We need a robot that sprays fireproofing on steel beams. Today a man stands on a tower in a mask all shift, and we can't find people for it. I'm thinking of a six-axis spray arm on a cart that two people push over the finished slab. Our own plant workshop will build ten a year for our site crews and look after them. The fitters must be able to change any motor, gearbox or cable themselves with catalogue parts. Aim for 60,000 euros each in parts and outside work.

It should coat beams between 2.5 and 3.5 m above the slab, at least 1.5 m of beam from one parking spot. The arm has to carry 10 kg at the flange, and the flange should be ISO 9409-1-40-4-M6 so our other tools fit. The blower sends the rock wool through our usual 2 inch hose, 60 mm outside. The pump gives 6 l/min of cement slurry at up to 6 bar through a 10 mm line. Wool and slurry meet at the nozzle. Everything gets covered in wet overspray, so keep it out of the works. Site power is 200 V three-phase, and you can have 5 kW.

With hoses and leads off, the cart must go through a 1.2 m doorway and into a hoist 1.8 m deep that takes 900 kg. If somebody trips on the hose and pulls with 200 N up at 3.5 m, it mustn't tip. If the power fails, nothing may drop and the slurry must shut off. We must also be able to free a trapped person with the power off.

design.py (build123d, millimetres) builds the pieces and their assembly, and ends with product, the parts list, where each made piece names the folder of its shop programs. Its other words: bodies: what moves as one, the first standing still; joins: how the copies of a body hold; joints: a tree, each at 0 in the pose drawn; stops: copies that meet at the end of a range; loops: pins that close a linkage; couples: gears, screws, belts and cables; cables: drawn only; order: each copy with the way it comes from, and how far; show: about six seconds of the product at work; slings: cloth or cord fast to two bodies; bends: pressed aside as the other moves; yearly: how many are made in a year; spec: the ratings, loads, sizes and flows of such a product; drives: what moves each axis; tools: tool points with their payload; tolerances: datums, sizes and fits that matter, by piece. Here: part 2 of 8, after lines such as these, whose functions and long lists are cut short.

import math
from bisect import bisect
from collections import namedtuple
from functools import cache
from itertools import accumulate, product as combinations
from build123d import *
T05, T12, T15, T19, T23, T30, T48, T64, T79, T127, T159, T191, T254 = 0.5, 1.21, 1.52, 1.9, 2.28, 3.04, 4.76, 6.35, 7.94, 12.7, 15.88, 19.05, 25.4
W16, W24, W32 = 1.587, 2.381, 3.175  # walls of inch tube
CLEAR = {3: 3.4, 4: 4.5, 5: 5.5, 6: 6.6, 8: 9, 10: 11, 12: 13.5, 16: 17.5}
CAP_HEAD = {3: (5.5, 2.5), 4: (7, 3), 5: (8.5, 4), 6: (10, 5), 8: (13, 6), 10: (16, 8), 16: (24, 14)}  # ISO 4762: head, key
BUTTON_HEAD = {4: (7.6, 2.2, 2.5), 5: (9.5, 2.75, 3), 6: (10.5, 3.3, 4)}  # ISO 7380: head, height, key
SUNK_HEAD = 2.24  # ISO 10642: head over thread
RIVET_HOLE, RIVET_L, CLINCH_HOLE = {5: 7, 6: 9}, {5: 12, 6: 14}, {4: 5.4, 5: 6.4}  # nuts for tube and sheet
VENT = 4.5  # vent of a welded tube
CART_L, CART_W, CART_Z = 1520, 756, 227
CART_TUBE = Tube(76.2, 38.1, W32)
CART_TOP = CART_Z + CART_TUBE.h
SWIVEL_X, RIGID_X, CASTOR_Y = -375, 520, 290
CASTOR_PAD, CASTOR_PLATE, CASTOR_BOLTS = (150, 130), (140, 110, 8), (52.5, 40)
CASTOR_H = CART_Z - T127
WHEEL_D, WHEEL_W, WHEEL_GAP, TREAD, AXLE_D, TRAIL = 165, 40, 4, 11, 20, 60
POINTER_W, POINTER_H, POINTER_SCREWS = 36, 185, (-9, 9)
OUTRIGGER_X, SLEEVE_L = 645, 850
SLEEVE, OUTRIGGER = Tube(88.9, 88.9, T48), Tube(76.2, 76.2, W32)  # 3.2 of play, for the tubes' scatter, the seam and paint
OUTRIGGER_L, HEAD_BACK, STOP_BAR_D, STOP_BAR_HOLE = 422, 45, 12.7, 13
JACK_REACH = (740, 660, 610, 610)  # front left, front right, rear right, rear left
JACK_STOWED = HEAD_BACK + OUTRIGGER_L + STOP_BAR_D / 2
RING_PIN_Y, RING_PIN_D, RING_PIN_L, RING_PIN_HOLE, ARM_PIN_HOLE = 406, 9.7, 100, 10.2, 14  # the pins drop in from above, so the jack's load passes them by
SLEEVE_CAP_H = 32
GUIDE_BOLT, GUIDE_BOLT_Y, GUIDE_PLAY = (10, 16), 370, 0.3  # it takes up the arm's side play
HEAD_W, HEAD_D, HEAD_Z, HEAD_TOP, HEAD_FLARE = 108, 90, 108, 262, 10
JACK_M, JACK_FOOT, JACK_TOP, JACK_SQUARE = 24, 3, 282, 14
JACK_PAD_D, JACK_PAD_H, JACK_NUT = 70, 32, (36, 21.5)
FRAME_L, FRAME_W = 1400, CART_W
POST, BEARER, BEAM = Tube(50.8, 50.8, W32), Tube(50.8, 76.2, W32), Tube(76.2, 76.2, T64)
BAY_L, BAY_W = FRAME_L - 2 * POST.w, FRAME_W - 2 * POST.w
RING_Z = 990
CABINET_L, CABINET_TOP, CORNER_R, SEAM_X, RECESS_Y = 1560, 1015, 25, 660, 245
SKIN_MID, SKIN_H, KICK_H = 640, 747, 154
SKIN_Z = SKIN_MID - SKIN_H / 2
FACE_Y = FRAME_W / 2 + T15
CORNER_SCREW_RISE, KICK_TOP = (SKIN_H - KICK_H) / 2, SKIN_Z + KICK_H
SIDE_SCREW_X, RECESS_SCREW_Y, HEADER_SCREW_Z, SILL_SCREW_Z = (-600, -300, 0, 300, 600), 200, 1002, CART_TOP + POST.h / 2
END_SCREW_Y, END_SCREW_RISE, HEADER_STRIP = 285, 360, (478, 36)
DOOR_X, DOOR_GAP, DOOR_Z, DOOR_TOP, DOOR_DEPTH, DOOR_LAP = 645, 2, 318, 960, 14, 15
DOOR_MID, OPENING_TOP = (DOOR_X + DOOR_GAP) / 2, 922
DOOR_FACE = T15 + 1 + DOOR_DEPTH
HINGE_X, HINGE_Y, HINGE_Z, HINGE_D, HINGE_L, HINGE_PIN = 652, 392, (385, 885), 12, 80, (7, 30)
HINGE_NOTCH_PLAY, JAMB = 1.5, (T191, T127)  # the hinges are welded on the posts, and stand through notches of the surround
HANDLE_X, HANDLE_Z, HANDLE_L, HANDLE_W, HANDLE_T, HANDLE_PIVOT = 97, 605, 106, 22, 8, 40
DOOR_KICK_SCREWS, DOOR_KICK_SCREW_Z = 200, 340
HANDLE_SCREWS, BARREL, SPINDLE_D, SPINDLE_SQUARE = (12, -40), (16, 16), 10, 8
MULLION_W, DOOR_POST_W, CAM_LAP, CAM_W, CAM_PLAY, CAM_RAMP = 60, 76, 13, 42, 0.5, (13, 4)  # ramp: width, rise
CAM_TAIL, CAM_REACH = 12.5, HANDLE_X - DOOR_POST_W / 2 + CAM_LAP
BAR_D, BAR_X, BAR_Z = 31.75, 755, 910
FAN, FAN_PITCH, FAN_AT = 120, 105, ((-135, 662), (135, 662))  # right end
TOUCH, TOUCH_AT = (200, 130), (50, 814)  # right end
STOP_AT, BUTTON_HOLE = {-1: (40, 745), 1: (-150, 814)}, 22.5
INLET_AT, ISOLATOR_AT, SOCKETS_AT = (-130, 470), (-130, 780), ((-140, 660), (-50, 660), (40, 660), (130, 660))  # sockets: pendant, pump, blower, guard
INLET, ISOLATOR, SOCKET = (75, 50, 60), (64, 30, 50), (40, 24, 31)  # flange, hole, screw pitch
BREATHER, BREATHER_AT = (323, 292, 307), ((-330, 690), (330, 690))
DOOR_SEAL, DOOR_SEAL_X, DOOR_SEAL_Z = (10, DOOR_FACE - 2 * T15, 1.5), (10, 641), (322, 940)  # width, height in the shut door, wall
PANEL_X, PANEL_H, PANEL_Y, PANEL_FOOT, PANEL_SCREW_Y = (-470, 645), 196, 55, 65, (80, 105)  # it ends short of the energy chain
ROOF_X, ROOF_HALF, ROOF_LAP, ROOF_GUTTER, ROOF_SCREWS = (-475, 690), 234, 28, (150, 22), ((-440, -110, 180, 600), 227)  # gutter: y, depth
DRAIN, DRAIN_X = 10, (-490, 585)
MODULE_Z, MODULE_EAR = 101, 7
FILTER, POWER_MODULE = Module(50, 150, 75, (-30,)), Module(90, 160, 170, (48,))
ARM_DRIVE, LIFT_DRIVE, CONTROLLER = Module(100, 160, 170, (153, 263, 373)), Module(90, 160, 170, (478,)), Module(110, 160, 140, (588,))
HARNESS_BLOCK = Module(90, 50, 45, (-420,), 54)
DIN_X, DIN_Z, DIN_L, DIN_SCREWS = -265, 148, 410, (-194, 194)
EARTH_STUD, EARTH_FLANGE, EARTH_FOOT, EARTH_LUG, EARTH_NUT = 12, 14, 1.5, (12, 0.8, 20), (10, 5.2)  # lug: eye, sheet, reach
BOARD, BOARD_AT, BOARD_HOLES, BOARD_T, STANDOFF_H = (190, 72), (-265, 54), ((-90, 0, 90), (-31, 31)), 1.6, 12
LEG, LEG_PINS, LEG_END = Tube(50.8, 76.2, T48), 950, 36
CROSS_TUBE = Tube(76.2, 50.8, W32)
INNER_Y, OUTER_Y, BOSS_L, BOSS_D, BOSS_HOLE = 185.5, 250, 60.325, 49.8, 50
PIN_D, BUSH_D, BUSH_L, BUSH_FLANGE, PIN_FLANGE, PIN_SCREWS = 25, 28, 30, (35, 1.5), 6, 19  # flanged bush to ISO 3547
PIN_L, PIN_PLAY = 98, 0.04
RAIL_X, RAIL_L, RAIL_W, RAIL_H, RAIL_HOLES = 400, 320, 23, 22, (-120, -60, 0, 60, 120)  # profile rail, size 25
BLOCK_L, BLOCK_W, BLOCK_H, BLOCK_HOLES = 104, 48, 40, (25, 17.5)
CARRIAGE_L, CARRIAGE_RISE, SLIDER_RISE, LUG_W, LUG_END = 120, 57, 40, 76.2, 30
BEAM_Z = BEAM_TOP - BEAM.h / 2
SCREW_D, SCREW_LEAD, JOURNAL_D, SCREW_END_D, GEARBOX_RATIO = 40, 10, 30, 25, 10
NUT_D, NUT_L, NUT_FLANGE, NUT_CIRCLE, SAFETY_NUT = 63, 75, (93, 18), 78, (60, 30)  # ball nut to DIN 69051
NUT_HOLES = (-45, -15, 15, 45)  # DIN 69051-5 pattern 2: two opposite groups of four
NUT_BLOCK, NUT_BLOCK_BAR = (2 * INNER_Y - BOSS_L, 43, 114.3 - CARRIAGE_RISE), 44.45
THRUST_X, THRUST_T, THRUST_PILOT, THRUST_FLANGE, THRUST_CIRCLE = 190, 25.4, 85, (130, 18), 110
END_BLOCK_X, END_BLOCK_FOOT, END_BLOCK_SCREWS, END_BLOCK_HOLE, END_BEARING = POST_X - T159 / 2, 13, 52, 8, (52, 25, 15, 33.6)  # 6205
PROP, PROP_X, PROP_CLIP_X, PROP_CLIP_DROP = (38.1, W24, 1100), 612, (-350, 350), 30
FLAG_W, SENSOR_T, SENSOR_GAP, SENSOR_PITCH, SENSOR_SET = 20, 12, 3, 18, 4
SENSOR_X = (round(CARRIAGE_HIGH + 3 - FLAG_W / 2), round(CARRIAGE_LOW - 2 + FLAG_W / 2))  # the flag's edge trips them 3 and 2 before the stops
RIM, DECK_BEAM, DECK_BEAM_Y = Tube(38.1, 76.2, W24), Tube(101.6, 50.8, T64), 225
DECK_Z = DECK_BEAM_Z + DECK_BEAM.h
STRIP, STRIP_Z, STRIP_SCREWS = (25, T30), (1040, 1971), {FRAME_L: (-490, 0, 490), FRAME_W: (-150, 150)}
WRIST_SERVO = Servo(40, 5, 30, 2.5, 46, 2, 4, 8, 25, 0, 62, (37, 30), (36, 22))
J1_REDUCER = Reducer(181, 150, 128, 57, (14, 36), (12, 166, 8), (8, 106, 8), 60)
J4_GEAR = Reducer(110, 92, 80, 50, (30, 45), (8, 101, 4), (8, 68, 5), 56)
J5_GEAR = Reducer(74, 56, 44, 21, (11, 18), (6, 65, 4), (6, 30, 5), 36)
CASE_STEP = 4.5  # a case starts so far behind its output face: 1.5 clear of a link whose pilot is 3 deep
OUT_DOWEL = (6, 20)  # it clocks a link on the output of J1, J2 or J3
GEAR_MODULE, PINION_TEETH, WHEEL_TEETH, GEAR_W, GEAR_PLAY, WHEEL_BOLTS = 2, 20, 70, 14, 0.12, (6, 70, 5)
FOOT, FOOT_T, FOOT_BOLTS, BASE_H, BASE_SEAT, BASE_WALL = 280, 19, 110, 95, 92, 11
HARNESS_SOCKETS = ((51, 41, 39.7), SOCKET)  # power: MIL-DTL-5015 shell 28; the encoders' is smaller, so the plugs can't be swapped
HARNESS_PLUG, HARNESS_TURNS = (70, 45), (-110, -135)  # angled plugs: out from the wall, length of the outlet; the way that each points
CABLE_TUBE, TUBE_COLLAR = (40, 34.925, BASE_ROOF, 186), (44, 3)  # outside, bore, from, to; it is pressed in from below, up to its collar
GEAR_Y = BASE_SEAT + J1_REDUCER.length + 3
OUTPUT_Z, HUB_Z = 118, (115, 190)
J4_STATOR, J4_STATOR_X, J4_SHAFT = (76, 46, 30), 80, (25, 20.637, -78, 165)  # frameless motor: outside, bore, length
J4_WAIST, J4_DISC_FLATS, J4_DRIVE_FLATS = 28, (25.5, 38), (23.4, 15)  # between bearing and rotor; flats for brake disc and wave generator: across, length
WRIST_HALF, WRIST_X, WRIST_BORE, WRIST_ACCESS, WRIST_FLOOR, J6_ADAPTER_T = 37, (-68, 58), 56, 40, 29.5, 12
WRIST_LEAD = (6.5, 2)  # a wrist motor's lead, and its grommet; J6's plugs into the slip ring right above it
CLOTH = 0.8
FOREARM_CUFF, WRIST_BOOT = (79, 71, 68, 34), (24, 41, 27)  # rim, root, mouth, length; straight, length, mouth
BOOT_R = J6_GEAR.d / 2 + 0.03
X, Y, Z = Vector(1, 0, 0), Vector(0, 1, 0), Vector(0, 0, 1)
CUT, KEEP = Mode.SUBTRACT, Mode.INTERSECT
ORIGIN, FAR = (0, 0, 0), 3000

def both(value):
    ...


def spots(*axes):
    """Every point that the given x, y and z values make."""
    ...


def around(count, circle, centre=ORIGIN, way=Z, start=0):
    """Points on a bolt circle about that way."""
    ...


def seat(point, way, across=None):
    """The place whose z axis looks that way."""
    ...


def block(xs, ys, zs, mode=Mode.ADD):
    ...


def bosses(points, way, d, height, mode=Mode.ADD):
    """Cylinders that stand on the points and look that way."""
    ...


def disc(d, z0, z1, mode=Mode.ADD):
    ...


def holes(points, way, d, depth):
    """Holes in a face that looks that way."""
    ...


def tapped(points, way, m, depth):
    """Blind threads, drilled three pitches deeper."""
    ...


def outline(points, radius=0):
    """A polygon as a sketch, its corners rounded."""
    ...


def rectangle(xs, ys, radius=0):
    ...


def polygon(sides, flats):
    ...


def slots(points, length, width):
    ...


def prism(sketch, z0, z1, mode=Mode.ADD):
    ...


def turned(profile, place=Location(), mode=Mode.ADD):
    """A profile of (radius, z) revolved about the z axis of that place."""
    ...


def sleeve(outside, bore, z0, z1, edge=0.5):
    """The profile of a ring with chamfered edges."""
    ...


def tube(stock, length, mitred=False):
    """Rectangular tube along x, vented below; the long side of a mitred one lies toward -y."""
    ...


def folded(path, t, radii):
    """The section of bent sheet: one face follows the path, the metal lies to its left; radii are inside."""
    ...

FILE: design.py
@cache
def make_forearm_cuff():
    """It laps over the forearm's sleeve, which turns inside it."""
    with BuildPart() as part:
        rim, root, mouth, length = FOREARM_CUFF
        turned([(root - CLOTH, 0), (rim, 0), (rim, CLOTH), (root, CLOTH), (mouth, length), (mouth - CLOTH, length)])
    return part.part


@cache
def make_wrist_boot():
    """It covers the J6 reducer up to the tool flange."""
    with BuildPart() as part:
        r, (straight, length, mouth) = BOOT_R, WRIST_BOOT
        turned([(r, 0), (r + CLOTH, 0), (r + CLOTH, straight + 0.2), (mouth + CLOTH, length), (mouth, length), (r, straight)])
    return part.part


# ================================================================ standard parts
def shank(m, length):
    lead = min(0.12 * m, 0.6)
    return [(0, -length), (m / 2 - lead, -length), (m / 2, lead - length)]


@cache
def make_cap_screw(m, length):
    head, key = CAP_HEAD[m]
    with BuildPart() as part:
        turned([*shank(m, length), (m / 2, 0), (head / 2, 0), (head / 2, 0.9 * m), (0.45 * head, m), (0, m)])
        prism(polygon(6, key), 0.45 * m, m, CUT)
    return part.part


@cache
def make_button_screw(m, length):
    head, high, key = BUTTON_HEAD[m]
    with BuildPart() as part:
        turned([*shank(m, length), (m / 2, 0), (head / 2, 0), (head / 2, 0.15 * high), (0.42 * head, 0.55 * high), (0.22 * head, high), (0, high)])
        prism(polygon(6, key), 0.35 * high, high, CUT)
    return part.part


@cache
def make_sunk_screw(m, length):
    with BuildPart() as part:
        turned([*shank(m, length), (m / 2, (1 - SUNK_HEAD) * m / 2), (SUNK_HEAD * m / 2, 0), (0, 0)])
        prism(polygon(6, 0.62 * m), -0.4 * m, 0, CUT)
    return part.part


@cache
def make_hex_bolt(m, length, flats, high):
    with BuildPart() as part:
        turned([*shank(m, length), (m / 2, 0), (0, 0)])
        prism(polygon(6, flats), 0, high)
    return part.part


@cache
def make_set_screw(m, length):
    with BuildPart() as part:
        turned([*shank(m, length), (m / 2, 0), (0, 0)])
        prism(polygon(6, m / 2), -0.45 * m, 0, CUT)
    return part.part


@cache
def make_nut(m, flats, high):
    with BuildPart() as part:
        prism(polygon(6, flats), 0, high)
        turned([(m / 2, 0), (flats / 2, 0), (0.6 * flats, 0.06 * flats), (0.6 * flats, high - 0.06 * flats), (flats / 2, high), (m / 2, high)], mode=KEEP)
    return part.part


@cache
def make_clinch_nut(m, outside):
    with BuildPart() as part:
        neck = CLINCH_HOLE[m] / 2
        turned([(m / 2, -0.9), (neck, -0.9), (neck, 0), (outside / 2, 0), (outside / 2, 2), (m / 2, 2)])
    return part.part


@cache
def make_rivet_nut(m):
    """Flush with the wall; drawn without the bulge that setting it raises behind the wall."""
    with BuildPart() as part:
        disc(RIVET_HOLE[m], -RIVET_L[m], 0)
        disc(m, -RIVET_L[m], 0, CUT)
        disc(m + 0.3, m + 1 - RIVET_L[m], 0, CUT)
    return part.part


@cache
def make_ring(outside, bore, width):
    """A bearing's ring, a seal, a standoff or a magnet ring."""
    with BuildPart() as part:
        disc(outside, 0, width)
        disc(bore, 0, width, CUT)
    return part.part


@cache
def make_dowel(d, length):
    with BuildPart() as part:
        turned([(0, 0), (0.4 * d, 0), (d / 2, 0.1 * d), (d / 2, length - 0.1 * d), (0.4 * d, length), (0, length)])
    return part.part


@cache
def make_diamond_pin(d, length):
    """Its first half is relieved along x, so that it clocks a link without fighting the pilot."""
    with BuildPart() as part:
        add(make_dowel(d, length))
        prism(rectangle(both(d), both(d)) - outline([(0.35 * d, 0), (0, 0.8 * d), (-0.35 * d, 0), (0, -0.8 * d)]), 0, length / 2, CUT)
    return part.part


@cache
def make_o_ring(bore, cord):
    with BuildPart() as part:
        Torus((bore + cord) / 2, cord / 2)
    return part.part


# ================================================================ cart
@cache
def make_cart_rail(length):
    with BuildPart() as part:
        tube(CART_TUBE, length, mitred=True)
        holes(spots(POINTER_SCREWS, -CART_TUBE.w / 2, POINTER_SCREWS), -Y, 4, CART_TUBE.wall)
    return part.part


def pointer_screws():
    return spots(POINTER_SCREWS, [v - CART_TUBE.h / 2 for v in POINTER_SCREWS], T64)


@cache
def make_cross_rail():
    with BuildPart() as part:
        tube(CART_TUBE, CART_W - 2 * CART_TUBE.w)
        holes(spots(PANEL_SCREW_Y, 0, CART_TUBE.h / 2), Z, RIVET_HOLE[6], CART_TUBE.wall)
    return part.part


def castor_bolts(z):
    return spots(both(CASTOR_BOLTS[0]), both(CASTOR_BOLTS[1]), z)


@cache
def make_castor_pad():
    with BuildPart() as part:
        prism(rectangle(*(both(v / 2) for v in CASTOR_PAD), 8), 0, T127)
        holes(castor_bolts(T127), Z, 12, T127)
    return part.part


@cache
def make_pointer():
    """Shows the cart's centre line against marks on the slab."""
    with BuildPart() as part:
        half, neck = POINTER_W / 2, CART_TUBE.h
        prism(outline([(-half, 0), (-half, -neck), (-2, -POINTER_H), (2, -POINTER_H), (half, -neck), (half, 0)], 1.5), 0, T64)
        holes(pointer_screws(), Z, CLEAR[4], T64)
    return part.part


@cache
def make_floor_sheet():
    with BuildPart() as part:
        prism(rectangle(both(BAY_L / 2 + 0.9), both(BAY_W / 2 - 8), 10), 0, T19)
        holes(spots((SWIVEL_X, RIGID_X), PANEL_SCREW_Y, T19), Z, RIVET_HOLE[6] + 0.5, T19)
        holes(spots(DRAIN_X, ROOF_GUTTER[0], T19), Z, DRAIN, T19)
    return part.part


@cache
def make_outrigger_sleeve():
    with BuildPart() as part:
        tube(SLEEVE, SLEEVE_L)
        holes(spots(both(RING_PIN_Y), 0, SLEEVE.h / 2), Z, RING_PIN_HOLE, SLEEVE.h)
        holes(spots(0, SLEEVE.w / 2, 0), Y, STOP_BAR_HOLE, SLEEVE.w)
        holes(spots(both(GUIDE_BOLT_Y), SLEEVE.w / 2, 0), Y, GUIDE_BOLT[0], SLEEVE.wall)
    return part.part


@cache
def make_sleeve_cap():
    """It ties the sleeve's mouth to the cart rail; z runs outward from the rail."""
    with BuildPart() as part:
        half = SLEEVE.w / 2 + 0.3
        prism(folded([(-half, -SLEEVE_CAP_H), (-half, 0), (half, 0), (half, -SLEEVE_CAP_H)], T48, 7), 0, (SLEEVE_L - CART_W) / 2)
        holes([(0, T48, RING_PIN_Y - CART_W / 2)], Y, RING_PIN_HOLE, T48)
    return part.part


@cache
def make_stop_bar():
    with BuildPart() as part:
        disc(STOP_BAR_D, *both(SLEEVE.w / 2 + 4))
    return part.part


@cache
def make_outrigger_arm():
    with BuildPart() as part:
        tube(OUTRIGGER, OUTRIGGER_L)
        stations = [reach - RING_PIN_Y - HEAD_BACK - OUTRIGGER_L / 2 for reach in sorted({*JACK_REACH, JACK_STOWED})]
        holes(spots(stations, 0, OUTRIGGER.h / 2), Z, ARM_PIN_HOLE, OUTRIGGER.h)
    return part.part


@cache
def make_outrigger_head():
    with BuildPart() as part:
        front, half, high = HEAD_BACK - HEAD_D, HEAD_W / 2, HEAD_TOP - HEAD_Z - T254
        prism(folded([(front - HEAD_FLARE, -half), (HEAD_BACK, -half), (HEAD_BACK, half), (front - HEAD_FLARE, half)], T64, 8), 0, high)
        extrude(Plane.XZ * outline([(front + HEAD_FLARE, 0), (HEAD_BACK, 0), (HEAD_BACK, high), (front - HEAD_FLARE, high)]), HEAD_W, both=True, mode=KEEP)
    return part.part


@cache
def make_jack_plate():
    with BuildPart() as part:
        block(both(HEAD_D / 2 + 5.8), both(HEAD_W / 2 + 7), (0, T254))
        disc(JACK_M, 0, T254, CUT)
    return part.part


JACK_L, JACK_NECK = JACK_TOP - JACK_FOOT, 26


@cache
def make_jack_screw():
    with BuildPart() as part:
        r, neck, thread = JACK_M / 2, 9.5, JACK_L - JACK_NECK
        turned([(0, 0), (r - 2.5, 0), (r, 2.5), (r, thread - 2.5), (neck, thread), (neck, JACK_L - 1), (neck - 1, JACK_L), (0, JACK_L)])
        prism(rectangle(both(r), both(r)) - polygon(4, JACK_SQUARE), JACK_L - 20, JACK_L, CUT)
    return part.part


@cache
def make_jack_pad():
    with BuildPart() as part:
        r, boss = JACK_M / 2, 18
        turned([(r, 0), (JACK_PAD_D / 2 - 0.5, 0), (JACK_PAD_D / 2, 0.5), (JACK_PAD_D / 2, 6), (boss, 12), (boss, JACK_PAD_H - 1), (boss - 1, JACK_PAD_H), (r, JACK_PAD_H)])
    return part.part


@cache
def make_ring_pin():
    """Drawn without the two locking balls at its tip."""
    with BuildPart() as part:
        turned([*shank(RING_PIN_D, RING_PIN_L), (RING_PIN_D / 2, 0), (7, 0), (7, 14), (0, 14)])
        with Locations(seat((0, 0, 27), Y)):
            Torus(16, 2.5)
    return part.part


def castor_top():
    length, width, t = CASTOR_PLATE
    prism(rectangle(both(length / 2), both(width / 2), 10), CASTOR_H - t, CASTOR_H)
    holes(castor_bolts(CASTOR_H), Z, CLEAR[12], t)


def castor_legs(trail, half, top):
    """Two legs from the crown to the axle, and the axle with its nuts."""
    inside = WHEEL_W + WHEEL_GAP
    leg = outline([(-half, top), (-half, top - 14), (trail - 20, WHEEL_D / 2 - 22), (trail + 22, WHEEL_D / 2 - 22), (trail + 22, WHEEL_D / 2 + 14), (half, top - 14),
        (half, top)] if trail
                  else [(-half, top), (-half + 3, WHEEL_D / 2 - 22), (half - 3, WHEEL_D / 2 - 22), (half, top)], 6)
    for side in (-1, 1):
        extrude(Plane.XZ.offset(side * (inside + 3)) * leg, 3, both=True)
        extrude(seat((trail, side * (inside + 6), WHEEL_D / 2), Y * side) * polygon(6, 19), 8)
    block(both(half - 6), both(inside + 3), (top - 8, top))
    bosses([(trail, -inside - 3, WHEEL_D / 2)], Y, AXLE_D, 2 * inside + 6)


SWIVEL_RACE, KINGPIN = CASTOR_H - 19, (30, 44)


@cache
def make_swivel_plate():
    with BuildPart() as part:
        castor_top()
        pin, head = (d / 2 for d in KINGPIN)
        turned([(0, SWIVEL_RACE - 21), (head, SWIVEL_RACE - 21), (head, SWIVEL_RACE - 17), (pin, SWIVEL_RACE - 17), (pin, SWIVEL_RACE), (42, SWIVEL_RACE), (42, CASTOR_H - 1),
            (0, CASTOR_H - 1)])
    return part.part


@cache
def make_swivel_fork():
    with BuildPart() as part:
        castor_legs(TRAIL, 40, SWIVEL_RACE - 8)
        disc(86, SWIVEL_RACE - 16.9, SWIVEL_RACE - 0.1)
        disc(KINGPIN[0] + 0.1, WHEEL_D, CASTOR_H, CUT)
    return part.part


@cache
def make_rigid_fork():
    with BuildPart() as part:
        castor_top()
        castor_legs(0, 27, CASTOR_H - 1)
    return part.part


@cache
def make_wheel_centre():
    """Both cast centres of a twin wheel on their hub."""
    with BuildPart() as part:
        rim, outer = WHEEL_D / 2 - TREAD, WHEEL_GAP / 2 + WHEEL_W
        disc(44, *both(outer + 1.8))
        for side in (-1, 1):
            mid = side * (WHEEL_GAP + WHEEL_W) / 2
            turned([(20, mid - 4), (rim - 7, mid - 4), (rim - 6, mid - WHEEL_W / 2), (rim, mid - WHEEL_W / 2), (rim, mid + WHEEL_W / 2), (rim - 6, mid + WHEEL_W / 2),
                (rim - 7, mid + 4), (20, mid + 4)])
            with Locations([Pos(0, 0, mid) * Rot(0, 0, 60 * k + 30) for k in range(3)]):
                Box(2 * rim - 8, 9, WHEEL_W - 6)
        disc(AXLE_D + 0.1, *both(FAR), CUT)
    return part.part


@cache
def make_tyre():
    with BuildPart() as part:
        disc(WHEEL_D, *both(WHEEL_W / 2))
        fillet(part.edges().filter_by(GeomType.CIRCLE), 5)
        disc(WHEEL_D - 2 * TREAD, *both(WHEEL_W), CUT)
    return part.part


# ================================================================ load frame
def face_holes(stock, xs, z):
    """For the M5 rivet nuts of skins and strips in a tube's outer wall."""
    holes(spots(xs, -stock.w / 2, z), -Y, RIVET_HOLE[5], stock.wall)


POST_MID, RING_MID, RIM_MID = (CART_TOP + RING_Z) / 2, RING_Z + BEARER.h / 2, DECK_Z - RIM.h / 2
CORNER_SCREW_Z = (SKIN_MID - CORNER_SCREW_RISE, SKIN_MID, SKIN_MID + CORNER_SCREW_RISE)
FACE_SCREWS = {FRAME_L: SIDE_SCREW_X, FRAME_W: both(RECESS_SCREW_Y)}


@cache
def make_post():
    with BuildPart() as part:
        tube(POST, RING_Z - CART_TOP)
        holes(spots([z - POST_MID for z in CORNER_SCREW_Z], 0, POST.h / 2), Z, RIVET_HOLE[5], POST.wall)
    return part.part


@cache
def make_top_rail(length):
    with BuildPart() as part:
        tube(BEARER, length, mitred=True)
        face_holes(BEARER, FACE_SCREWS[length], HEADER_SCREW_Z - RING_MID)
        face_holes(BEARER, STRIP_SCREWS[length], STRIP_Z[0] - RING_MID)
    return part.part


@cache
def make_sill(length):
    with BuildPart() as part:
        tube(POST, length - 2 * POST.w)
        face_holes(POST, FACE_SCREWS[length], 0)
    return part.part


@cache
def make_bearer():
    with BuildPart() as part:
        tube(BEARER, BAY_W)
        face_holes(BEARER, FACE_SCREWS[FRAME_W], 0)
        holes(spots(both(END_BLOCK_SCREWS), 0, BEARER.h / 2), Z, RIVET_HOLE[6], BEARER.wall)
    return part.part


RAIL_SCREW_X = [RAIL_X + x for x in RAIL_HOLES]
SENSOR_SCREW_X, SENSOR_DROP = [x + dx for x in SENSOR_X for dx in both(SENSOR_PITCH / 2)], 18


@cache
def make_lift_beam():
    """Front and rear are alike, and each has the roof's threads at both edges."""
    with BuildPart() as part:
        tube(BEAM, BAY_L)
        holes(spots(RAIL_SCREW_X, 0, BEAM.h / 2), Z, 6, BEAM.wall)
        holes(spots(PROP_CLIP_X, 0, -BEAM.h / 2), -Z, 6, BEAM.wall)
        holes(spots(ROOF_SCREWS[0], both(OUTER_Y - ROOF_SCREWS[1]), -BEAM.h / 2), -Z, 5, BEAM.wall)
        holes(spots(SENSOR_SCREW_X, -BEAM.w / 2, BEAM.h / 2 - SENSOR_DROP), -Y, 4, BEAM.wall)
    return part.part


# ================================================================ cabinet
END_X, CHEEK_Y = (CABINET_L - FRAME_L) / 2, FRAME_W / 2 - RECESS_Y


def corner_sheet(out, t, height, start):
    """Wraps a corner of the cabinet from the recess to the seam; out: how far its inner face stands off the skin's."""
    x, y = END_X - T15 + out, CHEEK_Y - T15 + out
    prism(folded([(start, y), (x, y), (x, -out), (SEAM_X - FRAME_L / 2, -out)], t, (2 + out, CORNER_R - T15 + out)), *both(height / 2))


@cache
def make_corner_skin():
    with BuildPart() as part:
        corner_sheet(0, T15, SKIN_H, T23)
        holes(spots(-POST.w / 2, -T15, [z - SKIN_MID for z in CORNER_SCREW_Z]), -Y, CLEAR[5], T15)
        holes(spots(END_X, FRAME_W / 2 - END_SCREW_Y, (*both(END_SCREW_RISE), 0)), X, CLINCH_HOLE[5], T15)  # it fits either way up: the kick plate hides the lowest
    return part.part


@cache
def make_corner_kick_plate():
    with BuildPart() as part:
        corner_sheet(T15, T12, KICK_H, 6)
        holes(spots(-POST.w / 2, -T15 - T12, 0), -Y, CLEAR[5], T12)
    return part.part


@cache
def make_end_top():
    with BuildPart() as part:
        with BuildSketch() as sketch:
            Polygon((0.5, -FACE_Y), (END_X, -FACE_Y), (END_X, FACE_Y), (0.5, FACE_Y), align=None)
            fillet(sketch.vertices().group_by(Axis.X)[-1], CORNER_R)
        extrude(amount=T15)
    return part.part


def flange_screws(at, device, z, count=4):
    """The corners of a square flange, or two opposite ones."""
    return around(count, device[2] * math.sqrt(2), (*at, z), Z, 135)


RECESS_SCREW_Z = (SILL_SCREW_Z, BEAM_Z, HEADER_SCREW_Z)
FAN_SEAT, TOUCH_SCREWS = (FAN + 10, FAN - 8, FAN_PITCH), (TOUCH[0] / 2 + 8, TOUCH[1] / 2 - 5)


def device_screws(end, z):
    """Where the devices of the left (-1) or right (1) recess are screwed on."""
    if end < 0:
        return [*flange_screws(INLET_AT, INLET, z), *flange_screws(ISOLATOR_AT, ISOLATOR, z), *(p for at in SOCKETS_AT for p in flange_screws(at, SOCKET, z, 2))]
    return [*(p for at in FAN_AT for p in flange_screws(at, FAN_SEAT, z)), *(Vector(*TOUCH_AT) + p for p in spots(both(TOUCH_SCREWS[0]), both(TOUCH_SCREWS[1]), z))]


@cache
def make_recess_panel(end):
    """The connector panel at the left end."""
    with BuildPart() as part:
        prism(rectangle(both(RECESS_Y + 10), (SKIN_Z, SKIN_Z + SKIN_H)), 0, T23)
        holes(spots(both(RECESS_SCREW_Y), RECESS_SCREW_Z, T23), Z, CLEAR[5], T23)
        holes(device_screws(end, T23), Z, CLINCH_HOLE[4], T23)
        holes([(*STOP_AT[end], T23)], Z, BUTTON_HOLE, T23)
        for places, device in (((INLET_AT,), INLET), ((ISOLATOR_AT,), ISOLATOR), (SOCKETS_AT, SOCKET)) if end < 0 else ((FAN_AT, FAN_SEAT),):
            holes([(*at, T23) for at in places], Z, device[1] + 1, T23)
        if end > 0:
            prism(Pos(*TOUCH_AT) * rectangle(*(both(v / 2 + 0.5) for v in TOUCH), 3), 0, T23, CUT)
    return part.part


@cache
def make_kick_plate(half, top, screws):
    with BuildPart() as part:
        prism(rectangle(both(half), (SKIN_Z, top), 2), 0, T12)
        holes(spots(screws, SILL_SCREW_Z, T12), Z, CLEAR[5], T12)
    return part.part


@cache
def make_recess_header():
    with BuildPart() as part:
        length, height = HEADER_STRIP
        top = SKIN_Z + SKIN_H - 1
        prism(rectangle(both(length / 2), (top - height, top), 2), 0, T15)
        holes(spots(both(RECESS_SCREW_Y), HEADER_SCREW_Z, T15), Z, CLEAR[5], T15)
    return part.part


@cache
def make_push_bar():
    with BuildPart() as part:
        disc(BAR_D, *both(RECESS_Y))
        disc(BAR_D - 2 * W16, *both(RECESS_Y), CUT)
        holes([(BAR_D / 2, 0, 0)], X, VENT, 2 * W16)
    return part.part


def side_sheet():
    prism(rectangle(both(SEAM_X - 2), (SKIN_Z, CABINET_TOP), 2), 0, T15)
    holes(spots(SIDE_SCREW_X, (SILL_SCREW_Z, HEADER_SCREW_Z), T15), Z, CLEAR[5], T15)


@cache
def make_door_surround():
    with BuildPart() as part:
        side_sheet()
        for side in (-1, 1):
            prism(rectangle((side * MULLION_W / 2, side * (DOOR_X - DOOR_LAP)), (DOOR_Z + DOOR_LAP, OPENING_TOP), 8), 0, T15, CUT)
            for z in HINGE_Z:
                notch = (z - HINGE_L / 2 - HINGE_NOTCH_PLAY, z + HINGE_PIN[1] + HINGE_NOTCH_PLAY)
                prism(rectangle((side * (HINGE_X - HINGE_D / 2 - HINGE_NOTCH_PLAY), side * (SEAM_X + 5)), notch, 1), 0, T15, CUT)
    return part.part


@cache
def make_door_jamb():
    """Welded along a post, it backs the surround under the door's seal."""
    with BuildPart() as part:
        block(both(JAMB[0] / 2), (0, JAMB[1]), (CART_TOP + POST.h, RING_Z))
    return part.part


@cache
def make_door_post():
    """It stiffens the mullion between the doors, and the cams catch behind it."""
    with BuildPart() as part:
        prism(rectangle(both(DOOR_POST_W / 2), (DOOR_Z + 2, DOOR_TOP), 3), 0, T64)
    return part.part


def breather_screws(z):
    return [p for at in BREATHER_AT for p in flange_screws(at, BREATHER, z)]


@cache
def make_back_panel():
    with BuildPart() as part:
        side_sheet()
        for at in BREATHER_AT:
            prism(Pos(*at) * rectangle(both(BREATHER[1] / 2), both(BREATHER[1] / 2), 3), 0, T15, CUT)
        holes(breather_screws(T15), Z, CLINCH_HOLE[4], T15)
    return part.part


@cache
def make_breather():
    """A louvred grille that clips off for the mat behind it; the mat is left undrawn."""
    with BuildPart() as part:
        flange, half = BREATHER[0] / 2, BREATHER[1] / 2 - 0.5
        prism(rectangle(both(flange), both(flange), 6), 0, DEVICE_FLANGE)
        prism(rectangle(both(half), both(half), 4), -22, 14)
        prism(rectangle(both(half - 3), both(half - 3)), -22, 11, CUT)
        prism(slots([(x, 22 * k) for x in both(half / 2 - 2) for k in range(-6, 7)], half - 14, 14), 11, 14, CUT)
        holes(flange_screws((0, 0), BREATHER, DEVICE_FLANGE), Z, CLEAR[4], DEVICE_FLANGE)
    return part.part


@cache
def make_door_seal():
    """Drawn square, as the shut door squeezes it; the bulb breathes through a hole at the bottom."""
    with BuildPart() as part:
        (width, thick, wall), half, (low, high) = DOOR_SEAL, (DOOR_SEAL_X[1] - DOOR_SEAL_X[0]) / 2, DOOR_SEAL_Z
        inside = lambda by: rectangle(both(half - by), (low + by, high - by))
        prism(inside(0) - inside(width), -thick, 0)
        prism(inside(wall) - inside(width - wall), wall - thick, -wall, CUT)
        holes([(0, low, -thick / 2)], -Y, 3, wall)
    return part.part


@cache
def make_door(side):
    """A pan of four flanges, the left (-1) or right (1) one."""
    with BuildPart() as part:
        (x0, x1), rim, relief = sorted((side * DOOR_GAP, side * DOOR_X)), DOOR_FACE - DOOR_DEPTH, 2 * T15 + 2
        pan = lambda a, b: folded([(b, rim), (b, DOOR_FACE), (a, DOOR_FACE), (a, rim)], T15, T15)
        block((x0 + 2 * T15, x1 - 2 * T15), (DOOR_Z + 2 * T15, DOOR_TOP - 2 * T15), (DOOR_FACE - T15, DOOR_FACE))
        extrude(Plane.XZ.offset(-DOOR_Z - relief) * pan(x0, x1), DOOR_TOP - DOOR_Z - 2 * relief, dir=Y)
        extrude(Plane.YZ.offset(x0 + relief) * pan(DOOR_Z, DOOR_TOP), x1 - x0 - 2 * relief, dir=X)
        holes(handle_screws(side, DOOR_FACE), Z, CLEAR[5], T15)
        holes([(side * HANDLE_X, HANDLE_Z + HANDLE_PIVOT, DOOR_FACE)], Z, BARREL[0] + 0.5, T15)
        holes(door_kick_screws(side * DOOR_MID, DOOR_FACE), Z, CLINCH_HOLE[5], T15)
    return part.part


def handle_screws(side, z):
    return spots(side * HANDLE_X, [HANDLE_Z + y for y in HANDLE_SCREWS], z)


def door_kick_screws(mid, z):
    return spots([mid + v for v in both(DOOR_KICK_SCREWS)], DOOR_KICK_SCREW_Z, z)


@cache
def make_door_kick_plate():
    with BuildPart() as part:
        prism(rectangle(both(DOOR_X - DOOR_MID - 1), (DOOR_Z + 1, KICK_TOP), 2), 0, T12)
        holes(door_kick_screws(0, T12), Z, CLEAR[5], T12)
    return part.part


HANDLE_THREADS, CAM_SEAT = spots(0, [y - HANDLE_PIVOT for y in HANDLE_SCREWS], 0), -DOOR_FACE - T64 - CAM_PLAY
SPINDLE_END = CAM_SEAT - T64 + 0.3


@cache
def make_handle_plate():
    """The origin is where the spindle meets the door's face."""
    with BuildPart() as part:
        prism(Pos(0, -HANDLE_PIVOT) * rectangle(both(HANDLE_W / 2), both(HANDLE_L / 2), 8), 0, HANDLE_T)
        disc(BARREL[0], -BARREL[1], 0)
        disc(SPINDLE_D + 0.1, -BARREL[1], HANDLE_T, CUT)
        holes(HANDLE_THREADS, -Z, 5, HANDLE_T)
    return part.part


@cache
def make_handle_lever():
    """With its key cylinder, and the square spindle for the cam."""
    with BuildPart() as part:
        grip, top = HANDLE_T + 6, HANDLE_T + 18
        extrude(Plane.XZ * rectangle(both(HANDLE_W / 2 - 2), (grip, top), 5), HANDLE_PIVOT + HANDLE_L / 2 - 2)
        disc(HANDLE_W - 2, HANDLE_T + 0.1, top + 1)
        block(both(0.8), both(4), (top - 2, top + 1), CUT)
        disc(SPINDLE_D, CAM_SEAT, grip)
        disc(BARREL[0] - 1, CAM_SEAT, -BARREL[1] - 0.1)
        prism(polygon(4, SPINDLE_SQUARE), SPINDLE_END, CAM_SEAT)
        holes([(0, 0, SPINDLE_END)], -Z, 6, 11)
    return part.part


@cache
def make_latch_cam():
    """Its ramps ride up behind the door post and draw the door in."""
    with BuildPart() as part:
        half, (width, rise) = CAM_W / 2, CAM_RAMP
        prism(rectangle((-CAM_TAIL, CAM_REACH), both(half), 6), 0, T64)
        prism(polygon(4, SPINDLE_SQUARE + 0.2), 0, T64, CUT)
        for side in (-1, 1):
            extrude(Plane.YZ * outline([(side * (half - width), T64), (side * half, T64), (side * half, T64 - rise)]), CAM_REACH, both=True, mode=CUT)
    return part.part


def hinge_pin(play, mode):
    """It points up on both doors, and the door's half stands on the frame's."""
    r, length = HINGE_PIN[0] / 2 + play, HINGE_PIN[1] + play
    turned([(0, 0), (r, 0), (r, length - 1), (r - 1, length), (0, length)], mode=mode)


@cache
def make_hinge_pin_half():
    with BuildPart() as part:
        turned([(0, -HINGE_L / 2), (HINGE_D / 2 - 2, -HINGE_L / 2), (HINGE_D / 2, 4 - HINGE_L / 2), (HINGE_D / 2, 0), (0, 0)])
        block(both(3), (0, HINGE_Y - FACE_Y), (4 - HINGE_L / 2, 0))
        block(both(HINGE_D / 2), (HINGE_Y - FACE_Y, HINGE_Y - FRAME_W / 2), (-HINGE_L / 2, HINGE_PIN[1]))
        hinge_pin(0, Mode.ADD)
    return part.part


@cache
def make_hinge_socket_half():
    with BuildPart() as part:
        turned([(0, 0), (HINGE_D / 2, 0), (HINGE_D / 2, HINGE_L / 2 - 4), (HINGE_D / 2 - 2, HINGE_L / 2), (0, HINGE_L / 2)])
        block((0, HINGE_X - DOOR_X), both(3), (0.5, HINGE_L / 2 - 4))
        hinge_pin(0.05, CUT)
    return part.part


DEVICE_FLANGE = 4


def device_flange(device, behind, count=4):
    size, hole, _ = device
    prism(rectangle(both(size / 2), both(size / 2), 4), 0, DEVICE_FLANGE)
    holes(flange_screws((0, 0), device, DEVICE_FLANGE, count), Z, CLEAR[4], DEVICE_FLANGE)
    disc(hole, -behind, 0)


@cache
def make_socket(device, length, count):
    """A flanged socket with its plug, which has a coupling ring."""
    with BuildPart() as part:
        device_flange(device, 22, count)
        r = device[1] / 2
        turned([(0, 0), (r, 0), (r, 12), (r + 2, 12), (r + 2, 28), (r - 1, 30), (r - 2, length - 12), (r / 2, length), (0, length)])
    return part.part


@cache
def make_harness_socket(k):
    """The arm's power (0) or encoder (1) socket with its angled plug."""
    with BuildPart() as part:
        device_flange(HARNESS_SOCKETS[k], 22, 2)
        r, (out, reach) = HARNESS_SOCKETS[k][1] / 2, HARNESS_PLUG
        turned([(0, 0), (r, 0), (r, 12), (r + 2, 12), (r + 2, 32), (r - 2, 34), (r - 2, out + r - 2), (r - 5, out + r + 1), (0, out + r + 1)])
        bosses([(0, 0, out)], X.rotate(Axis.Z, HARNESS_TURNS[k]), 1.4 * r, reach)
    return part.part


@cache
def make_isolator():
    with BuildPart() as part:
        device_flange(ISOLATOR, 45)
        disc(48, 0, 16)
        prism(rectangle(both(5), both(24), 4), 16, 34)
    return part.part


@cache
def make_stop_button():
    with BuildPart() as part:
        turned([(0, -42), (9.5, -42), (9.5, -14), (11, -14), (11, 0), (15, 0), (15, 10), (10, 12), (10, 20), (20, 22), (20, 29), (14, 34), (0, 35)])
    return part.part

@cache
def make_filter_fan():
    with BuildPart() as part:
        device_flange(FAN_SEAT, 32)
        disc(FAN - 4, 0, 12)
        disc(FAN - 14, -32, 8, CUT)
        prism(slots([(0, 11 * k) for k in range(-3, 4)], 76, 6), 8, 12, CUT)
        disc(40, -28, -4)
        with Locations([Pos(0, 0, -16) * Rot(0, 0, 72 * k) * Pos(36, 0, 0) * Rot(35, 0, 0) for k in range(5)]):
            Box(36, 30, 1.5)
    return part.part


@cache
def make_touch_panel():
    with BuildPart() as part:
        prism(rectangle(*(both(v / 2 + 14) for v in TOUCH), 6), 0, DEVICE_FLANGE)
        prism(rectangle(*(both(v / 2) for v in TOUCH), 3), -35, 0)
        prism(rectangle(*(both(v / 2 - 10) for v in TOUCH)), DEVICE_FLANGE - 1, DEVICE_FLANGE, CUT)
        holes(spots(both(TOUCH_SCREWS[0]), both(TOUCH_SCREWS[1]), DEVICE_FLANGE), Z, CLEAR[4], DEVICE_FLANGE)
    return part.part


# ================================================================ electrics
MODULES = (FILTER, POWER_MODULE, ARM_DRIVE, LIFT_DRIVE, CONTROLLER, HARNESS_BLOCK)
STANDOFF_HOLE, MODULE_BACK = 4.2, 3


def module_screws(y):
    return [p for m in MODULES for p in spots(m.xs, y, [m.z + v for v in both(m.h / 2 + MODULE_EAR)])]


def board_screws(y):
    return spots([BOARD_AT[0] + x for x in BOARD_HOLES[0]], y, [BOARD_AT[1] + z for z in BOARD_HOLES[1]])


def din_screws(y):
    return spots([DIN_X + x for x in DIN_SCREWS], y, DIN_Z)


@cache
def make_mounting_plate():
    with BuildPart() as part:
        extrude(Plane.YZ.offset(PANEL_X[0]) * folded([(0, PANEL_H), (0, 0), (PANEL_FOOT, 0)], T23, T23), PANEL_X[1] - PANEL_X[0], dir=X)
        holes(spots((SWIVEL_X, RIGID_X), [y - PANEL_Y for y in PANEL_SCREW_Y], T23), Z, CLEAR[6], T23)
        holes([*module_screws(0), *din_screws(0)], -Y, CLINCH_HOLE[4], T23)
        holes(board_screws(0), -Y, STANDOFF_HOLE, T23)
    return part.part


def roof_screws(z):
    return spots(ROOF_SCREWS[0], both(ROOF_SCREWS[1]), z)


@cache
def make_switchboard_roof():
    with BuildPart() as part:
        (gutter, depth), eave = ROOF_GUTTER, ROOF_HALF - ROOF_LAP
        section = folded([(-ROOF_HALF, 0), (-eave, 0), (gutter, -depth), (eave, 0), (ROOF_HALF, 0)], T12, 2)
        extrude(Plane.YZ.offset(ROOF_X[0]) * section, ROOF_X[1] - ROOF_X[0], dir=X)
        holes(roof_screws(T12), Z, CLEAR[5], T12)
    return part.part


@cache
def make_module(module):
    """A drive or controller: a case on a back plate, with fins at one side and two rows of plugs in front."""
    with BuildPart() as part:
        w, h, d = module[:3]
        block(both(w / 2), both(h / 2 + 2 * MODULE_EAR - 1), (0, MODULE_BACK))
        block(both(w / 2), both(h / 2), (0, d - 12))
        with Locations(spots(w / 2 - 5, 0, [12 + 8 * k for k in range(int(d / 20))])):
            Box(10, h, 5, mode=CUT)
        with Locations(spots(both(w / 4), (-h / 3, 0, h / 3), d - 6)):
            Box(w / 5, h / 5, 12)
        holes(spots(0, both(h / 2 + MODULE_EAR), MODULE_BACK), Z, CLEAR[4], MODULE_BACK)
    return part.part


DIN = (17.5, 13.5, 7.5, 1)  # EN 60715 top-hat rail 35 x 7.5: half width, half trough, height, sheet


@cache
def make_din_rail():
    with BuildPart() as part:
        half, trough, high, t = DIN
        hat = [(trough, 0), (trough, high - t), (half, high - t), (half, high), (trough - t, high), (trough - t, t)]
        extrude(Plane.YZ * outline([*hat, *((-y, z) for y, z in hat[::-1])]), DIN_L / 2, both=True)
        holes(spots(DIN_SCREWS, 0, t), Z, CLEAR[4], t)
    return part.part


@cache
def make_rail_unit(module):
    """Switchgear that snaps on the rail."""
    with BuildPart() as part:
        (w, h, d), (half, _, high, t) = module[:3], DIN
        block(both(w / 2), both(h / 2), (4, 0.7 * d))
        block(both(w / 2), both(h / 4), (4, d))
        block(both(w), both(half - 0.6), (0, high), CUT)
        block(both(w), both(half), (high - t, high), CUT)
        poles = max(int(w / 15), 1)
        holes(spots([w * (k + 0.5) / poles - w / 2 for k in range(poles)], both(0.38 * h), 0.7 * d), Z, 6, 5)
    return part.part


@cache
def make_earth_stud():
    with BuildPart() as part:
        turned([(0, 0), (EARTH_FLANGE / 2, 0), (EARTH_FLANGE / 2, EARTH_FOOT), (3, EARTH_FOOT), (3, EARTH_STUD - 0.6), (2.4, EARTH_STUD), (0, EARTH_STUD)])
    return part.part


@cache
def make_earth_lug():
    with BuildPart() as part:
        eye, t, reach = EARTH_LUG
        disc(eye, 0, t)
        block((0, reach), both(2.5), (0, t))
        bosses([(reach - 9, 0, 3)], X, 5.5, 9)
        disc(6.4, 0, t, CUT)
    return part.part


@cache
def make_brake_board():
    with BuildPart() as part:
        prism(rectangle(*(both(v / 2) for v in BOARD)), 0, BOARD_T)
        holes(spots(*BOARD_HOLES, BOARD_T), Z, 3.2, BOARD_T)
    return part.part


# ================================================================ servo motors and reducers
def servo_bolts(servo, z=0, centre=(0, 0)):
    return around(servo.screws, servo.circle, (*centre, z), Z, 45)


def key(servo, z0, z1, mode):
    if servo.key:
        block((0, servo.shaft / 2 + 2.5), both(servo.key / 2), (z0, z1), mode)


def rotor_drum(servo):
    return 0.56 * servo.size, servo.flange + 8 - servo.stator, -servo.flange - 8


@cache
def make_servo_stator(servo):
    """Flange at z = 0, shaft toward +z; toward +x its two sockets, or the outlet of the smallest one's flying lead."""
    with BuildPart() as part:
        half, (drum, z0, z1) = servo.size / 2, rotor_drum(servo)
        block(both(half), both(half), (-servo.stator, 0))
        disc(servo.circle + 2.2 * servo.m, -FAR, 0, KEEP)
        bosses(around(4, servo.circle, (0, 0, -servo.flange), Z, 45), -Z, CAP_HEAD[servo.m][0] + 3, servo.stator, CUT)
        holes(servo_bolts(servo), Z, CLEAR[servo.m], servo.flange)
        disc(servo.pilot - 0.03, 0, servo.nose)
        if servo is WRIST_SERVO:
            bosses([(half, 0, -WRIST_X[1])], X, WRIST_LEAD[0] + 1, WRIST_LEAD[1])
        else:
            bosses(spots(half, both(half / 3), -0.6 * servo.stator), X, half / 2.4, half / 3.5)
        disc(drum + 1, z0 - 0.1, z1 + 0.1, CUT)
        disc(servo.shaft + 0.1, *both(FAR), CUT)
    return part.part


@cache
def make_servo_brake(servo):
    with BuildPart() as part:
        (d, length), z = servo.brake, -servo.stator
        disc(d, z - length, z)
        disc(0.75 * d + 1, z - 0.4 * length - 0.3, z - 0.25 * length + 0.3, CUT)
        disc(servo.shaft + 1, *both(FAR), CUT)
    return part.part


@cache
def make_servo_encoder(servo):
    with BuildPart() as part:
        (d, length), z = servo.encoder, -servo.stator - servo.brake[1]
        turned([(0, z - length), (d / 2 - 2, z - length), (d / 2, z - length + 2), (d / 2, z), (0, z)])
        disc(0.7 * d, z - 0.6 * length, z, CUT)
    return part.part


@cache
def make_servo_rotor(servo):
    """Keyed shaft, magnet drum, brake disc and code disc."""
    with BuildPart() as part:
        z, back = -servo.stator, -servo.stator - servo.brake[1]
        disc(servo.shaft, back - 0.4 * servo.encoder[1], servo.reach)
        disc(*rotor_drum(servo))
        disc(0.75 * servo.brake[0], z - 0.4 * servo.brake[1], z - 0.25 * servo.brake[1])
        disc(0.6 * servo.encoder[0], back - 0.4 * servo.encoder[1], back - 0.3 * servo.encoder[1])
        key(servo, servo.nose + 7, servo.reach - 2, Mode.ADD)
    return part.part


def bolts(pattern, centre, way=Z, start=0):
    return around(*pattern[:2], centre, way, start)


def out_dowel(reducer, centre):
    """Midway between two of the output's screws."""
    count, circle, _ = reducer.out_bolts
    return around(1, circle, centre, Z, 180 if count % 2 else 180 / count)


def collar(d, z0, z1, play=0.0, mode=Mode.ADD):
    disc(d + 2 * play, z0 - play, z1 + play, mode)


OUT_DEPTH = {10: 16, 8: 14, 5: 7, 4: 7}
SEAL_CORD = 2


def seal_bore(reducer):
    """Of the O-ring in the output face, inside the bolts."""
    return reducer.bore + 16


@cache
def make_reducer_case(reducer):
    """The output face is at z = 0, the motor toward +z; the main bearing lies between case and output."""
    with BuildPart() as part:
        turned(sleeve(reducer.spigot - 0.03, reducer.out, CASE_STEP, reducer.length))
        disc(reducer.d, *reducer.flange)
        disc(reducer.out + 0.1, 0, reducer.length, CUT)
        collar(reducer.out + 6, 0.35 * reducer.length, 0.65 * reducer.length, 0.05, CUT)
        holes(bolts(reducer.case_bolts, (0, 0, reducer.flange[1])), Z, CLEAR[reducer.case_bolts[2]], reducer.flange[1] - reducer.flange[0])
    return part.part


def reducer_output(reducer):
    m = reducer.out_bolts[2]
    disc(reducer.out, 0, reducer.length)
    collar(reducer.out + 6, 0.35 * reducer.length, 0.65 * reducer.length)
    holes(bolts(reducer.out_bolts, ORIGIN), -Z, m, OUT_DEPTH[m])


@cache
def make_cycloidal_carrier(reducer):
    """With the three spur gears of its crankshafts and the O-ring's groove."""
    with BuildPart() as part:
        reducer_output(reducer)
        spur_d = (reducer.out - 8 - reducer.bore) / 2
        if reducer is J1_REDUCER:
            collar(reducer.bore + 6, 20, 30, 0.05, CUT)
            disc(WHEEL_BOLTS[1] + 14, reducer.length - 9, reducer.length, CUT)
        else:
            disc(reducer.out - 6, reducer.length - 9, reducer.length, CUT)
            bosses(around(3, reducer.bore + spur_d + 0.2, (0, 0, reducer.length - 9)), Z, spur_d, 8)
        disc(reducer.bore, 0, reducer.length, CUT)
        holes(out_dowel(reducer, ORIGIN), -Z, OUT_DOWEL[0], OUT_DOWEL[1] / 2)
        groove = seal_bore(reducer) / 2
        turned([(groove - 0.3, 0), (groove + 2.5, 0), (groove + 2.5, 0.8 * SEAL_CORD), (groove - 0.3, 0.8 * SEAL_CORD)], mode=CUT)
    return part.part


@cache
def make_input_gear(reducer, servo, motor_z):
    with BuildPart() as part:
        face = OUTPUT_Z - motor_z
        disc(reducer.bore - 0.4, reducer.length - 22, reducer.length + 2)
        disc(servo.shaft + 14, reducer.length + 2, face - servo.nose - 4)
        disc(servo.shaft, face - servo.reach - 1, face, CUT)
        key(servo, face - servo.reach, face, CUT)
    return part.part


@cache
def make_sun_sleeve():
    """The hollow input of the J1 reducer, with a hub for the centre gear."""
    with BuildPart() as part:
        top = GEAR_Y - BASE_SEAT
        disc(J1_REDUCER.bore - 0.1, 8, top)
        collar(J1_REDUCER.bore + 6, 20, 30)
        disc(WHEEL_BOLTS[1] + 12, top - 11, top)
        disc(WHEEL_BORE - 0.03, top, top + 4)
        disc(CABLE_TUBE[0] + 3, 0, FAR, CUT)
        holes(bolts(WHEEL_BOLTS, (0, 0, top)), Z, WHEEL_BOLTS[2], 10)
    return part.part


def wave_seat(gear):
    return (15, 29) if gear is J4_GEAR else (12, 9)  # where the wave generator starts, bore ahead of it


@cache
def make_flexspline(gear):
    """With the output ring of the crossed roller bearing."""
    with BuildPart() as part:
        start, bore = wave_seat(gear)
        reducer_output(gear)
        disc(gear.bore, start - 0.1, gear.length, CUT)
        collar(gear.bore + 3, start + 2, start + 6, 0.05, CUT)
        disc(bore, 0 if gear is J4_GEAR else 4, gear.length, CUT)
    return part.part


J5_STUB, J5_PILOT_L = (10, 22), 7


@cache
def make_wave_generator(gear):
    """J4's slides on the flats of the motor's shaft; J5's has a shaft of its own, which runs in the unit's pilot bearing and in the belt cover."""
    with BuildPart() as part:
        start, pilot = wave_seat(gear)
        disc(gear.bore - 0.1, start, gear.length)
        collar(gear.bore + 3, start + 2, start + 6)
        if gear is J4_GEAR:
            prism(flatted(J4_SHAFT[0], J4_DRIVE_FLATS[0] + 0.1, 0.04), start, gear.length, CUT)
            disc(J4_SHAFT[0] + 0.04, start + J4_DRIVE_FLATS[1] - 1, gear.length, CUT)
        elif gear is J5_GEAR:
            disc(pilot - 0.05, start - J5_PILOT_L, start)
            disc(J5_STUB[0], gear.length, gear.length + J5_STUB[1])
        else:
            disc(WRIST_SERVO.shaft, 0, gear.length, CUT)
    return part.part


# ================================================================ lifter
LEG_STATIONS = (-LEG_PINS / 2, 0, LEG_PINS / 2)


@cache
def make_scissor_leg():
    with BuildPart() as part:
        tube(LEG, LEG_PINS + 2 * LEG_END)
        holes(spots(LEG_STATIONS, LEG.w / 2, 0), Y, BOSS_HOLE, LEG.w)
    return part.part


@cache
def make_cross_tube(leg_y):
    with BuildPart() as part:
        tube(CROSS_TUBE, 2 * leg_y - LEG.w)
    return part.part


def pivot_bore(bushed):
    """The seat of a bush, or of a pin with the two threads for its flange.

    Each pair is welded on a mandrel. A piloted reamer in a jig then sizes the pins' seats, and the pressed bushes, in line.
    """
    r, half = (BUSH_D if bushed else PIN_D) / 2, BOSS_L / 2
    turned([(0, -half), (r, -half), (r, half - 0.8), (r + 0.8, half), (0, half)], mode=CUT)
    if not bushed:
        tapped(spots(0, both(PIN_SCREWS), half), Z, 5, 12)


@cache
def make_boss(bushed):
    with BuildPart() as part:
        r, half = BOSS_D / 2, BOSS_L / 2
        turned([(0, -half), (r - 0.5, -half), (r, 0.5 - half), (r, half - 0.5), (r - 0.5, half), (0, half)])
        pivot_bore(bushed)
    return part.part


@cache
def make_lug(rise, bushed):
    """The pin runs along z, the foot lies toward -y."""
    with BuildPart() as part:
        block(both(LUG_W / 2), (-rise, LUG_END), both(BOSS_L / 2))
        pivot_bore(bushed)
        if rise == SLIDER_RISE:
            holes(spots(both(BLOCK_HOLES[0]), LUG_END, both(BLOCK_HOLES[1])), Y, CLEAR[6], rise + LUG_END)
    return part.part


@cache
def make_pivot_pin():
    with BuildPart() as part:
        r, flange = (PIN_D - PIN_PLAY) / 2, BOSS_D / 2
        turned([(0, -PIN_L), (r - 1, -PIN_L), (r, 2 - PIN_L), (r, 0), (flange, 0), (flange, PIN_FLANGE - 0.5), (flange - 0.5, PIN_FLANGE), (0, PIN_FLANGE)])
        holes(spots(0, both(PIN_SCREWS), PIN_FLANGE), Z, CLEAR[5], PIN_FLANGE)
    return part.part


@cache
def make_bush():
    with BuildPart() as part:
        turned([(PIN_D / 2, -BUSH_L), (BUSH_D / 2, -BUSH_L), (BUSH_D / 2, 0), (BUSH_FLANGE[0] / 2, 0), (BUSH_FLANGE[0] / 2, BUSH_FLANGE[1]), (PIN_D / 2, BUSH_FLANGE[1])])
    return part.part


RAIL_SEAT = 13  # under the screws' heads


def rail_section(play):
    half = [(RAIL_W / 2 + play, 0), (RAIL_W / 2 + play, 8), (RAIL_W / 2 - 3 + play, 11), (RAIL_W / 2 - 3 + play, 14), (RAIL_W / 2 + play, 17),
        (RAIL_W / 2 + play, RAIL_H + play)]
    return Plane.YZ * outline([*half, *((-y, z) for y, z in half[::-1])])


@cache
def make_profile_rail():
    with BuildPart() as part:
        extrude(rail_section(0), RAIL_L / 2, both=True)
        holes(spots(RAIL_HOLES, 0, RAIL_H), Z, 7, RAIL_H)
        holes(spots(RAIL_HOLES, 0, RAIL_H), Z, 11, RAIL_H - RAIL_SEAT)
    return part.part


def block_screws(z):
    return spots(both(BLOCK_HOLES[0]), both(BLOCK_HOLES[1]), z)


@cache
def make_rail_block():
    with BuildPart() as part:
        block(both(BLOCK_L / 2 - 12), both(BLOCK_W / 2), (5.5, BLOCK_H))
        block(both(BLOCK_L / 2), both(BLOCK_W / 2 - 1), (5.5, BLOCK_H - 1))
        extrude(rail_section(0.05), BLOCK_L, both=True, mode=CUT)
        holes(block_screws(BLOCK_H), Z, 6, 12)
    return part.part


@cache
def make_carriage_plate():
    """The flag at its front end passes over the limit switches."""
    with BuildPart() as part:
        end, tip = OUTER_Y + BLOCK_W / 2 + 6, OUTER_Y + BEAM.w / 2 + SENSOR_T + 4
        side = [(FLAG_W / 2, -tip), (FLAG_W / 2, -end), (CARRIAGE_L / 2, -end), (CARRIAGE_L / 2, end)]
        prism(outline([*side, *((-x, y) for x, y in side[::-1])], 3), 0, T159)
        holes([p + Y * y for y in both(OUTER_Y) for p in block_screws(T159)], Z, CLEAR[6], T159)
    return part.part


def nut_bolts(z):
    return [p for angle in NUT_HOLES for p in around(2, NUT_CIRCLE, (0, 0, z), Z, angle)]


@cache
def make_nut_block():
    with BuildPart() as part:
        width, t, top = NUT_BLOCK
        block(both(width / 2), (-CARRIAGE_RISE, top), (-t, 0))
        disc(NUT_D + 0.5, -t, 0, CUT)
        tapped(nut_bolts(0), Z, 8, 20)
    return part.part


@cache
def make_ball_nut():
    with BuildPart() as part:
        disc(NUT_D, -NUT_L, 0)
        disc(NUT_FLANGE[0], 0, NUT_FLANGE[1])
        disc(SAFETY_NUT[0], NUT_FLANGE[1], NUT_FLANGE[1] + SAFETY_NUT[1])
        disc(SCREW_D + 0.1, *both(FAR), CUT)
        holes(nut_bolts(NUT_FLANGE[1]), Z, CLEAR[8], NUT_FLANGE[1])
    return part.part


SCREW_SHOULDER = THRUST_X + 36
